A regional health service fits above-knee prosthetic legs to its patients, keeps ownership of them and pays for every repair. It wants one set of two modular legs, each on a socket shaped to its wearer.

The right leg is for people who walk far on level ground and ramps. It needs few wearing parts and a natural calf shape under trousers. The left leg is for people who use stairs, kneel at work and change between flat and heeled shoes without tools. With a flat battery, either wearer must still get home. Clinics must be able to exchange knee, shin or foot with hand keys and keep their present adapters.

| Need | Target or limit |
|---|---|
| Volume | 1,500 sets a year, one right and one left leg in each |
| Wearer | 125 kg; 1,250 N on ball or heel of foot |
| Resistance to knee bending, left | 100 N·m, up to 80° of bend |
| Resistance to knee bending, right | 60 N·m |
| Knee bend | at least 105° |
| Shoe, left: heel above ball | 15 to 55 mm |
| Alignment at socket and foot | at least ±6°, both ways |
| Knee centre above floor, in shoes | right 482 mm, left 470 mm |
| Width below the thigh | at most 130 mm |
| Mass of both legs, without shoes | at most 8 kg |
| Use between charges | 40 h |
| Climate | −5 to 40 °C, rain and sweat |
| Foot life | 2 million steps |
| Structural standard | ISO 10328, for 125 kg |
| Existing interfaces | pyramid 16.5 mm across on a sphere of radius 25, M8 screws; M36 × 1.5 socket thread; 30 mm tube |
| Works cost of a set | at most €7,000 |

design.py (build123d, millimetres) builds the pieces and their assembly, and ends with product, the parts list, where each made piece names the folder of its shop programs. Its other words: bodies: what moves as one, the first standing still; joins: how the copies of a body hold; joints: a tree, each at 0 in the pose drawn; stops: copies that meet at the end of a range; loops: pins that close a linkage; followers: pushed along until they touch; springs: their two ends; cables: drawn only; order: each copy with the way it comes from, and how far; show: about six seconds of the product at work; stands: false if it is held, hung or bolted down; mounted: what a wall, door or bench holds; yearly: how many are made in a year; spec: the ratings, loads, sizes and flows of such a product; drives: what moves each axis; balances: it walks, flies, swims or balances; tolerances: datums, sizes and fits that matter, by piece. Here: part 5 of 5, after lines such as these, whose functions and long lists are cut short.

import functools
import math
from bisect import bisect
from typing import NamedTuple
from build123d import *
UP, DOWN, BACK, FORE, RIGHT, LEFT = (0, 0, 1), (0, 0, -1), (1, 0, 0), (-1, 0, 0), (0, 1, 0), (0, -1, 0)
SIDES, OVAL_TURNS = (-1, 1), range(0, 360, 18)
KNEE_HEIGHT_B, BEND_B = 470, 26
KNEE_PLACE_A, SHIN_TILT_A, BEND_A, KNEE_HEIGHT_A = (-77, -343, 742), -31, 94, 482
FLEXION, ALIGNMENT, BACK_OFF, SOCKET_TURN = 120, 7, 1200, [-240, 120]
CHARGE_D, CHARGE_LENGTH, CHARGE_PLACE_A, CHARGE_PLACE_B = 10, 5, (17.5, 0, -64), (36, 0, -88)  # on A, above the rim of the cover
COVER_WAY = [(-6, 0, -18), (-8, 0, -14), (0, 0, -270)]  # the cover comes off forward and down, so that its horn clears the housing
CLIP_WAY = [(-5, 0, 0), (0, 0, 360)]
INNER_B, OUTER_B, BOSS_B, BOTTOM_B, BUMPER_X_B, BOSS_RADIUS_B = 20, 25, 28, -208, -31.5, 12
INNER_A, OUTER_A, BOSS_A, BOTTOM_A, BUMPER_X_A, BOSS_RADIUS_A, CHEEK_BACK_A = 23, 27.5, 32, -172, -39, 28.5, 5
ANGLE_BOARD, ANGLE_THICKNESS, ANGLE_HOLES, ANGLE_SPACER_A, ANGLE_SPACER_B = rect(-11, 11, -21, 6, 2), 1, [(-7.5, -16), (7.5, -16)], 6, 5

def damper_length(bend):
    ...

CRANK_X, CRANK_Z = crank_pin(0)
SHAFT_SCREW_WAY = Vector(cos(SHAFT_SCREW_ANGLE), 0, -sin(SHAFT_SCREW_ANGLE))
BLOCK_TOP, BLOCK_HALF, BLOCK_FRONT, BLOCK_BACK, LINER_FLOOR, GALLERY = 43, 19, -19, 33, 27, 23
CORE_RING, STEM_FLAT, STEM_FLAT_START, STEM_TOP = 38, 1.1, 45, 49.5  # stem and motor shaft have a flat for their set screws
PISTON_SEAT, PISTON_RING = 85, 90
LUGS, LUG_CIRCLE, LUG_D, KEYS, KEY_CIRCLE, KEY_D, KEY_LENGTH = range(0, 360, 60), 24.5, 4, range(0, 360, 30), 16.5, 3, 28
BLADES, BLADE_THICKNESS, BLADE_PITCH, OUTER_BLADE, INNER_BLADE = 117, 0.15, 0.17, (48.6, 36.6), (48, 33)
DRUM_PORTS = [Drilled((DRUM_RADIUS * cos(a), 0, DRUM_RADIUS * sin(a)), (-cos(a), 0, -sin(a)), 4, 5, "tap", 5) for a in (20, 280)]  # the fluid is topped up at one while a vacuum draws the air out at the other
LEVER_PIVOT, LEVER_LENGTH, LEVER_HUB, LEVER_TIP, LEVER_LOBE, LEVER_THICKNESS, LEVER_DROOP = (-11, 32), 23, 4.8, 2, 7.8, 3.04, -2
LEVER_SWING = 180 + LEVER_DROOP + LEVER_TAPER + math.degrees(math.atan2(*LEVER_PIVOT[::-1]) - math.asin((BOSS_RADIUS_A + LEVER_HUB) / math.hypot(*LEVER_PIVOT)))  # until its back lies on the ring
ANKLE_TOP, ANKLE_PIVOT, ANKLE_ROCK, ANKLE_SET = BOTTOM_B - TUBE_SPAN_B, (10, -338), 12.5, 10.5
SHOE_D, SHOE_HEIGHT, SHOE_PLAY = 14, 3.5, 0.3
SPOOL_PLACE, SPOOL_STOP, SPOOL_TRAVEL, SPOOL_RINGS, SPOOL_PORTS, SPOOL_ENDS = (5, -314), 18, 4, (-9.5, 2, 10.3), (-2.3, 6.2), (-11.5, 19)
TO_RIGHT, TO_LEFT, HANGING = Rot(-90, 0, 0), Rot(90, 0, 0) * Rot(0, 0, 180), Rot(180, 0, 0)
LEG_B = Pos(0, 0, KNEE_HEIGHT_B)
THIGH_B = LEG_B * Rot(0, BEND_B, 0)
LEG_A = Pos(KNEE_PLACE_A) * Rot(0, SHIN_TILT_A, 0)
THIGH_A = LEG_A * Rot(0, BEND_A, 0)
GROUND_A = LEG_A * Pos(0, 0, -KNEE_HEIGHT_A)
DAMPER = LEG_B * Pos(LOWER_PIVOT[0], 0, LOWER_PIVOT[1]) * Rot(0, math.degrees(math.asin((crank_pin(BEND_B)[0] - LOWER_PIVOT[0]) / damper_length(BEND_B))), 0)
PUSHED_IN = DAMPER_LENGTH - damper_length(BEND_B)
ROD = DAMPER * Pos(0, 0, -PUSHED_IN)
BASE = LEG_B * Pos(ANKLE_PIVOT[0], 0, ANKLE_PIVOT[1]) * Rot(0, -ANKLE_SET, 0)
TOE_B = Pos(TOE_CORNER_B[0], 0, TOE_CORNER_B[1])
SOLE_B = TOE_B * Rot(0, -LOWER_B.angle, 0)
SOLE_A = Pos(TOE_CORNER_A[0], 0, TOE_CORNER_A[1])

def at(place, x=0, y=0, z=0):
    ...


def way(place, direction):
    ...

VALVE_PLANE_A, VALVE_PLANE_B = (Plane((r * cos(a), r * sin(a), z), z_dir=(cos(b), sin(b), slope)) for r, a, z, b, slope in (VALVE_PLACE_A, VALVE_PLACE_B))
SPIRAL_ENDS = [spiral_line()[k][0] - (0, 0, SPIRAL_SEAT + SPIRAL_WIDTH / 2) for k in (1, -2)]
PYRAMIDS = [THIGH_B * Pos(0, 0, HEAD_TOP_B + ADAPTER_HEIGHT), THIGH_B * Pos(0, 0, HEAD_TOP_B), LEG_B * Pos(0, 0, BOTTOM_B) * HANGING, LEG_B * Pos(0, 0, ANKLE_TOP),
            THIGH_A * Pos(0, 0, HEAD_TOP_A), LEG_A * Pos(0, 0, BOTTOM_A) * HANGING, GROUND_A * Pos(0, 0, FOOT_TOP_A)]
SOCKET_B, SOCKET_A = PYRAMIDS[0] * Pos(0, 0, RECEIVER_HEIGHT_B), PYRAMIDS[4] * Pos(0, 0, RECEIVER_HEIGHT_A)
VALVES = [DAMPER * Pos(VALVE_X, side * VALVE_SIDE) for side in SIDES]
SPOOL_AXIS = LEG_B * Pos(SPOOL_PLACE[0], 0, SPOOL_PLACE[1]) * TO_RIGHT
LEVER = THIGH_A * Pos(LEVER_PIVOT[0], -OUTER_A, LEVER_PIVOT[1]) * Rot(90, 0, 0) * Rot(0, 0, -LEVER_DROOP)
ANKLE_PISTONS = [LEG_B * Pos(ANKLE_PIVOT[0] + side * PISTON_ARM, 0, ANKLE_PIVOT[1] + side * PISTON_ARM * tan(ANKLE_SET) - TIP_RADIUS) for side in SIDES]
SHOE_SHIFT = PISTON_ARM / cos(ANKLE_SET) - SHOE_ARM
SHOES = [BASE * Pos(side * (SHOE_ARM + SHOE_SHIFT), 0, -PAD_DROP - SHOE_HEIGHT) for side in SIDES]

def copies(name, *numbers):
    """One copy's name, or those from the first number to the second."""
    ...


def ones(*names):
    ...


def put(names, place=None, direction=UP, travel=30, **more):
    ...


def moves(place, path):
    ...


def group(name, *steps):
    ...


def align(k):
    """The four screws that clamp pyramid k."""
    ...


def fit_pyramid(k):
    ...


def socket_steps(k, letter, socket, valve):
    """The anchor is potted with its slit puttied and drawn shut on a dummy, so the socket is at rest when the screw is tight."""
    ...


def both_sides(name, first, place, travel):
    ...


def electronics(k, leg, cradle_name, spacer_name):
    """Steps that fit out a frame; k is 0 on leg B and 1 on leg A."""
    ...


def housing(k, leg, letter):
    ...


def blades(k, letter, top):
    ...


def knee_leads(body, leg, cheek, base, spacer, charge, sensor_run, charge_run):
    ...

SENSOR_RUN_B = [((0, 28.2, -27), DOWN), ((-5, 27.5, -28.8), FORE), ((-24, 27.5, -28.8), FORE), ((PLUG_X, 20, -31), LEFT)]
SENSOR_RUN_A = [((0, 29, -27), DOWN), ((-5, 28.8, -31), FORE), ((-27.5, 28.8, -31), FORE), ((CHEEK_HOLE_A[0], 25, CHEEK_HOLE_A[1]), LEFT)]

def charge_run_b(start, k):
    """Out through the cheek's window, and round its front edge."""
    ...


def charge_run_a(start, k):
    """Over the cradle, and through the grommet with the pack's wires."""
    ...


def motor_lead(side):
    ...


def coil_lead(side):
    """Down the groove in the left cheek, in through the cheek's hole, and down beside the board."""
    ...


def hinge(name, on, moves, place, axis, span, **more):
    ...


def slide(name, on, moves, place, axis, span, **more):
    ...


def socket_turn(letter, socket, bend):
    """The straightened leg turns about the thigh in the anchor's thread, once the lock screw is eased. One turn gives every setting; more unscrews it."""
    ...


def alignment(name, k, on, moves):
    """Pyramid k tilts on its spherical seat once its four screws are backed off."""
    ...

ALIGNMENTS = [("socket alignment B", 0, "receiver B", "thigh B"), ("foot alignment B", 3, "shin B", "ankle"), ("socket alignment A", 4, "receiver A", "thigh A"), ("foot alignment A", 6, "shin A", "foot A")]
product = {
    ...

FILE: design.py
    "joints": [
        *socket_turn("B", SOCKET_B, BEND_B), *socket_turn("A", SOCKET_A, BEND_A),
        *[joint for row in ALIGNMENTS for joint in alignment(*row)],
        hinge("knee B", "thigh B", "shin B", LEG_B, LEFT, [-BEND_B, FLEXION - BEND_B], holds_by="load", lifted=True),
        hinge("damper swing", "shin B", "damper", DAMPER, RIGHT, None),
        slide("stroke", "damper", "rod", ROD * Pos(0, 0, PISTON_RING), UP, [damper_length(FLEXION) - damper_length(BEND_B) - 0.1, PUSHED_IN + 0.1]),
        # Half a turn takes a valve from open through its groove to shut, and open again; the two turn toward each other, and their homing screws meet the bracket the other way.
        hinge("bending valve", "damper", "bending valve", VALVES[0] * Pos(0, 0, CORE_RING), UP, [0, 180]),
        hinge("straightening valve", "damper", "straightening valve", VALVES[1] * Pos(0, 0, CORE_RING), DOWN, [0, 180]),
        slide("ankle lock", "ankle", "spool", SPOOL_AXIS, UP, [0, SPOOL_TRAVEL]),
        hinge("ankle B", "ankle", "foot B", BASE, RIGHT, [ANKLE_SET - ANKLE_ROCK, ANKLE_SET + ANKLE_ROCK], holds_by="load", lifted=True, after={"ankle lock": SPOOL_TRAVEL}),
        slide("front piston", "ankle", "front piston", ANKLE_PISTONS[0], UP, [-1, 8.5]),
        slide("rear piston", "ankle", "rear piston", ANKLE_PISTONS[1], UP, [-8.5, 1]),
        # A shoe floats in its pocket, and its piston's ball centres it.
        *[slide(f"{name} shoe", "foot B", f"{name} shoe", place, (side, 0, 0), [-SHOE_PLAY - SHOE_SHIFT, SHOE_PLAY - SHOE_SHIFT]) for name, place, side in zip(("front", "rear"), SHOES, SIDES)],
        hinge("knee lock A", "thigh A", "lock lever", LEVER * Pos(0, 0, LEVER_THICKNESS / 2), UP, [0, LEVER_SWING], holds_by=["Lock ring-1", "Lock lever-1"], after={"knee A": -BEND_A}),
        hinge("knee A", "thigh A", "shin A", LEG_A, LEFT, [-BEND_A, FLEXION - BEND_A], holds_by="load"),
    ],
    "tolerances": {"together": [["Frame A", "Pole plate"]]},  # the dowel holes get their last cut with the brake screwed into its frame
    "loops": [{"between": ["rod", "thigh B"], "at": at(THIGH_B, CRANK_X, 0, CRANK_Z), "axis": RIGHT}],
    "followers": [{"joint": f"{name} piston", "between": [f"Ankle piston-{k}", f"Piston shoe-{k}"], "toward": -1} for k, name in ((1, "front"), (2, "rear"))],
    "stops": [{"joint": "knee B", "at": -BEND_B, "between": ["Knee head-1", "Bumper-1"]}, {"joint": "knee A", "at": -BEND_A, "between": ["Drum-1", "Bumper-2"]},
              {"joint": "knee B", "at": FLEXION - BEND_B, "between": ["Knee head-1", "Stop pin B-1"]}, {"joint": "knee A", "at": FLEXION - BEND_A, "between": ["Drum-1", "Frame A-1"]},
              {"joint": "ankle lock", "at": 0, "between": ["Spool button-1", "Spool sleeve-1"]}, {"joint": "ankle lock", "at": SPOOL_TRAVEL, "between": ["Spool-1", "Ankle body-1"]},
              {"joint": "knee lock A", "at": 0, "between": ["Lock lever-1", "Lever rest-1"]}, {"joint": "knee lock A", "at": LEVER_SWING, "between": ["Lock lever-1", "Frame A-1"]},
              *[{"joint": "ankle B", "at": ANKLE_SET + side * ANKLE_ROCK, "between": ["Ankle base-1", "Ankle body-1"]} for side in SIDES]],
    "springs": [{"copy": "Return spring-1", "from": ["damper", at(DAMPER, z=LINER_FLOOR)], "to": ["rod", at(ROD, z=PISTON_SEAT)]},
                {"copy": "Spool spring-1", "from": ["spool", at(SPOOL_AXIS, z=-SPOOL_STOP - SPOOL_TRAVEL)], "to": ["ankle", at(SPOOL_AXIS, z=SPOOL_ENDS[0])]},
                {"copy": "Torsion spring-1", "from": ["shin A", at(LEG_A * TO_RIGHT, *SPIRAL_ENDS[0])], "to": ["thigh A", at(LEG_A * TO_RIGHT, *SPIRAL_ENDS[1])]}],
    "drives": [{"joint": f"{name} valve", "by": [f"Gearmotor-{k}", f"Gearmotor shaft-{k}"], "rated": 0.03, "peak": 0.06, "speed": 900} for k, name in ((1, "bending"), (2, "straightening"))],
    # Each knee: pack 3.7 V, 2 A at most, on J1 of the main board (a latched plug, 3.5 A a contact); it is charged at 0.26 A from the 5 V socket on J3.
    # The 3.3 V rail (0.25 A, from U5) feeds controller, radio, inertial sensor, load amplifier, angle board (J2), gauges (J4) and encoders.
    # The bridge U2 (1.5 A a channel) feeds the valve motors of knee B on J5 and J6, 0.3 A each, or the two windings of knee A, 1 A each at most, which takes 3.1 V of the pack's 3.7.
    # The controller reads both currents and the bridge's fault line.
    # Pack and charging socket have single wires; the other leads are cables with a core for each pin of their plug. The coil's get their plugs after they are threaded.
    # There is no stop button. At low charge the buzzer warns; knee B parks its valves at stance resistance, and knee A, which is free without current, is locked straight by hand.
    # Only when the pack's voltage fails does a board turn to its reserve cell, which is charged from J3 too. A minute at 2 A takes 33 of its 100 mAh.
    "cables": [
        *knee_leads("shin B", LEG_B, OUTER_B, BOTTOM_B, ANGLE_SPACER_B, CHARGE_PLACE_B, SENSOR_RUN_B, charge_run_b), *[motor_lead(side) for side in SIDES],
        *knee_leads("shin A", LEG_A, OUTER_A, BOTTOM_A, ANGLE_SPACER_A, CHARGE_PLACE_A, SENSOR_RUN_A, charge_run_a), *[coil_lead(side) for side in SIDES],
    ],
    "order": [
        *socket_steps(1, "B", SOCKET_B, VALVE_PLANE_B),
        put("Adapter B-1", THIGH_B, DOWN), *align(0),
        group("knee B",
              put("Frame B-1"), put("Stop pin B-1", LEG_B, LEFT, 60), *[put(f"Knee bearing-{k}", path=[(0, -side * 15, 0), (50, 0, 0)]) for k, side in enumerate(SIDES, 1)],
              *electronics(0, LEG_B, "Cradle B-1", "Sensor spacer B"),
              group("damper",
                    put("Valve block-1"), *both_sides("Pivot bearing", 1, DAMPER, 20), put(copies("Valve sleeve", 1, 2), DAMPER, UP, 40), put(copies("Check valve", 1, 2), DAMPER, UP, 40),
                    put(copies("Gallery plug", 1, 2), DAMPER), put(copies("Gallery plug", 3, 4), DAMPER, BACK), put("Bladder cage-1", DAMPER, RIGHT, 50), put("Gas bladder-1", DAMPER, RIGHT, 50), put("Bladder plug-1", DAMPER, RIGHT),
                    put("Liner-1", DAMPER), put("Return spring-1", DAMPER, UP, 90),
                    group("piston", put("Piston-1"), put("Piston seal-1", DAMPER), put("Glide ring-1", DAMPER), put("Relief valve-1", DAMPER), put("Piston rod-1", DAMPER)), put("@piston", DAMPER, UP, 40),
                    group("cylinder", put("Cylinder-1"), put("Cylinder seal-1", DAMPER, DOWN)), put("@cylinder", DAMPER, UP, 170),
                    group("gland", put("Gland-1"), put("Gland seal-1", DAMPER, DOWN), put("Rod seal-1", DAMPER, DOWN), put("Rod seal-2", DAMPER)), put("@gland", DAMPER, UP, 100),
                    group("eye", put("Rod eye-1"), put("Eye bush-1", DAMPER, RIGHT)), put("@eye", DAMPER),
                    *[step for k, screw in ((1, "Coupler screw-1"), (2, "Homing screw-2"))
                      for step in (group(f"valve {k}", put(f"Valve core-{k}"), put(f"Valve seal-{k}", DAMPER), put(f"Coupler-{k}", DAMPER), put(screw, DAMPER, BACK)), put(f"@valve {k}", DAMPER, UP, 40))],
                    put("Motor bracket-1", DAMPER), put(copies("Bracket screw", 1, 2), DAMPER), put(copies("Thrust washer", 1, 2), DAMPER),
                    *[put([f"Gearmotor-{k}", f"Gearmotor shaft-{k}"], DAMPER) for k in (1, 2)], put(["Homing screw-1", "Coupler screw-2"], DAMPER, BACK),
                    put("Knee head-1", THIGH_B, UP, 60), put("Crank pin-1", THIGH_B, LEFT, 50), put("Pin screw-1", THIGH_B, BACK), *fit_pyramid(1)),
              put("@damper", LEG_B, BACK, 90),
              put("Knee shaft-1", LEG_B, LEFT, 70), put("Shaft screw-1", THIGH_B, SHAFT_SCREW_WAY), put("Lower pin-1", LEG_B, LEFT, 60), put("Pin screw-2", LEG_B, FORE), put("Magnet-1", LEG_B, RIGHT),
              *housing(0, LEG_B, "B"), put("Knee pad-1", LEG_B, FORE), put("Status window-1", LEG_B, RIGHT),
              *[step for k, out in ((1, LEFT), (2, RIGHT)) for step in (group(f"cap {k}", put(f"Side cap-{k}"), put(f"Cap ring-{k}", LEG_B, -Vector(out))), put(f"@cap {k}", LEG_B, out, 20))]),
        put("@knee B", THIGH_B, DOWN), *align(1),
        put("Tube clamp-2", LEG_B, DOWN), *align(2), put("Tube B-1", LEG_B, DOWN, 60), put("Clamp screw-2", PYRAMIDS[2], LEFT, 60),
        group("foot B",
              *blades(0, "B", "Ankle base-1"), put("Disc springs-1", BASE), put(copies("Piston shoe", 1, 2), BASE),
              group("ankle", put("Ankle body-1"), *both_sides("Ankle bush", 1, LEG_B, 30), put("Spool sleeve-1", LEG_B, RIGHT, 50), put("Spool spring-1", LEG_B, LEFT),
                    group("spool", put("Spool-1"), *[put(copy, LEG_B, RIGHT, 40) for copy in copies("Spool seal", 1, 3)]), put("@spool", LEG_B, LEFT, 60), put("Spool button-1", LEG_B, RIGHT),
                    *[step for k in (1, 2) for step in (group(f"ankle piston {k}", put(f"Ankle piston-{k}"), put(f"Backup ring-{k}", LEG_B), put(f"Ankle seal-{k}", LEG_B)), put(f"@ankle piston {k}", LEG_B, DOWN, 40))],
                    put("Check valve-3", LEG_B, RIGHT), *fit_pyramid(3)),
              put("@ankle", BASE, UP, 40), put("Ankle axle-1", LEG_B, LEFT, 60), *both_sides("Pivot cap", 1, LEG_B, 20), put("Filler plug-1", LEG_B, BACK), put("Gallery plug-5", LEG_B, RIGHT), put("Foot shell B-1", SOLE_B, FORE, 260),
              put(ones("Sandal", "Buckle"), LEG_B, DOWN, 160)),
        put("@foot B", LEG_B, DOWN), *align(3),

        group("leg A",
              *socket_steps(2, "A", SOCKET_A, VALVE_PLANE_A),
              group("knee A",
                    put("Frame A-1"), *electronics(1, LEG_A, "Cradle A-1", "Sensor spacer A"),
                    group("brake",
                          put("Drum-1"), *fit_pyramid(4),
                          group("right cap", put("End cap-2"), put(["Drum bearing inner-2", "Drum bearing outer-2"], LEG_A, LEFT)), put("@right cap", LEG_A, RIGHT),
                          group("core", put("Pole plate-2"), put("Fluid seal-2", LEG_A, RIGHT), put("Core-1", LEG_A, LEFT), put("Coil-1", LEG_A, LEFT),
                                put(copies("Key pin", 1, len(KEYS)), LEG_A, LEFT, 40)), put("@core", LEG_A, LEFT, 60),
                          *[put(f"{'Inner' if k % 2 else 'Outer'} blade-{k // 2 + 1}", LEG_A, LEFT, 40) for k in range(BLADES)], put("Magnetic fluid-1", LEG_A, LEFT, 40),
                          group("left pole", put("Pole plate-1"), put("Fluid seal-1", LEG_A, LEFT)), put("@left pole", LEG_A, LEFT),
                          group("left cap", put("End cap-1"), put(["Drum bearing inner-1", "Drum bearing outer-1"], LEG_A, RIGHT)), put("@left cap", LEG_A, LEFT),
                          *[put(f"Fluid plug-{k}", THIGH_A, -Vector(port.way)) for k, port in enumerate(DRUM_PORTS, 1)],
                          put("Knee cap-1", THIGH_A), put("Lever rest-1", LEG_A, LEFT)),
                    put("@brake", LEG_A, BACK, 90), *[put(copy, LEG_A, LEFT) for copy in ones("Lock lever", "Lock ring", "Lever screw")],
                    put(copies("Pole screw", 1, 2), LEG_A, LEFT), put(copies("Pole screw", 3, 4), LEG_A, RIGHT),
                    put(copies("Pole dowel", 1, 2), LEG_A, LEFT), put(copies("Pole dowel", 3, 4), LEG_A, RIGHT), put(copies("Spring post", 1, 2), LEG_A, LEFT),
                    put(copies("Spring pin", 1, 2), LEG_A, LEFT), put(copies("Sensor pin", 1, 2), LEG_A, RIGHT), put("Torsion spring-1", LEG_A, LEFT), put("Sensor arm-1", LEG_A, RIGHT), put("Magnet-2", LEG_A, RIGHT),
                    *housing(1, LEG_A, "A"), put("Spring cap-1", LEG_A, LEFT), put("Sensor cap-1", LEG_A, RIGHT), put("Status window-2", LEG_A, RIGHT),
                    put("Tube clamp-1", LEG_A, DOWN), *align(5),
                    group("cover", put("Calf cover-1"), put("Cover clip-2", path=moves(LEG_A, CLIP_WAY)), put("Cover clip-1", path=moves(LEG_A, CLIP_WAY)), put(copies("Clip screw", 1, 2), LEG_A, BACK)),
                    put("@cover", path=moves(LEG_A, COVER_WAY)),
                    group("foot A", *blades(1, "A", "Foot adapter-1"), *fit_pyramid(6), put("Foot shell A-1", LEG_A, FORE, 260), put("Foot sock-1", LEG_A, UP, 90), put("Trainer-1", LEG_A, FORE, 300),
                          put("Tube A-1", LEG_A), *align(6)),
                    put("@foot A", LEG_A, DOWN, 300), put("Clamp screw-1", PYRAMIDS[5], LEFT, 60)),
              put("@knee A", THIGH_A, DOWN), *align(4)),
        put("@leg A", LEG_B, LEFT, 200),
    ],
    "show": [
        {"move": {"knee B": 57 - BEND_B, "knee A": 15 - BEND_A}, "seconds": 1},
        {"move": {"knee B": -BEND_B, "knee A": 57 - BEND_A, "straightening valve": 110}, "seconds": 0.9},
        {"move": {"knee B": 15 - BEND_B, "knee A": -BEND_A, "bending valve": 82, "straightening valve": 0}, "seconds": 0.8},
        {"move": {"knee B": 100 - BEND_B, "knee A": 0, "bending valve": 0, "ankle lock": SPOOL_TRAVEL}, "seconds": 1.3},
        {"move": {"ankle B": ANKLE_SET + ANKLE_ROCK}, "seconds": 0.6},
        {"move": {"ankle B": 0}, "seconds": 0.6},
        {"move": {"knee B": 0, "ankle lock": 0}, "seconds": 1},
    ],
    "stands": False,
    "mounted": ["Socket B-1", "Socket A-1"],
    "balances": True,
    # The mass is the sum of all pieces of both legs, without shoes. The loads are those of a 125 kg wearer, on ball and heel, and of 100 N m at knee B.
    "spec": {"grams": 8300, "volts": 3.7, "run_hours": 40,
             "loads": [{"on": "Ankle body-1", "newtons": 1250, "way": way(LEG_B, UP)}, {"on": "Foot adapter-1", "newtons": 1250, "way": way(LEG_A, UP)}, {"in": "Cylinder-1", "bar": 160},
                       {"on": "Lower blade B-1", "newtons": 1250, "way": UP, "at": at(TOE_B, -22)}, {"on": "Lower blade A-1", "newtons": 1250, "way": way(LEG_A, UP), "at": at(GROUND_A * SOLE_A, 5)},
                       {"on": "Lower blade B-1", "newtons": 1250, "way": UP, "at": at(SOLE_B, 130)}, {"on": "Lower blade A-1", "newtons": 1250, "way": way(LEG_A, UP), "at": at(GROUND_A * SOLE_A, 160)}]},
}
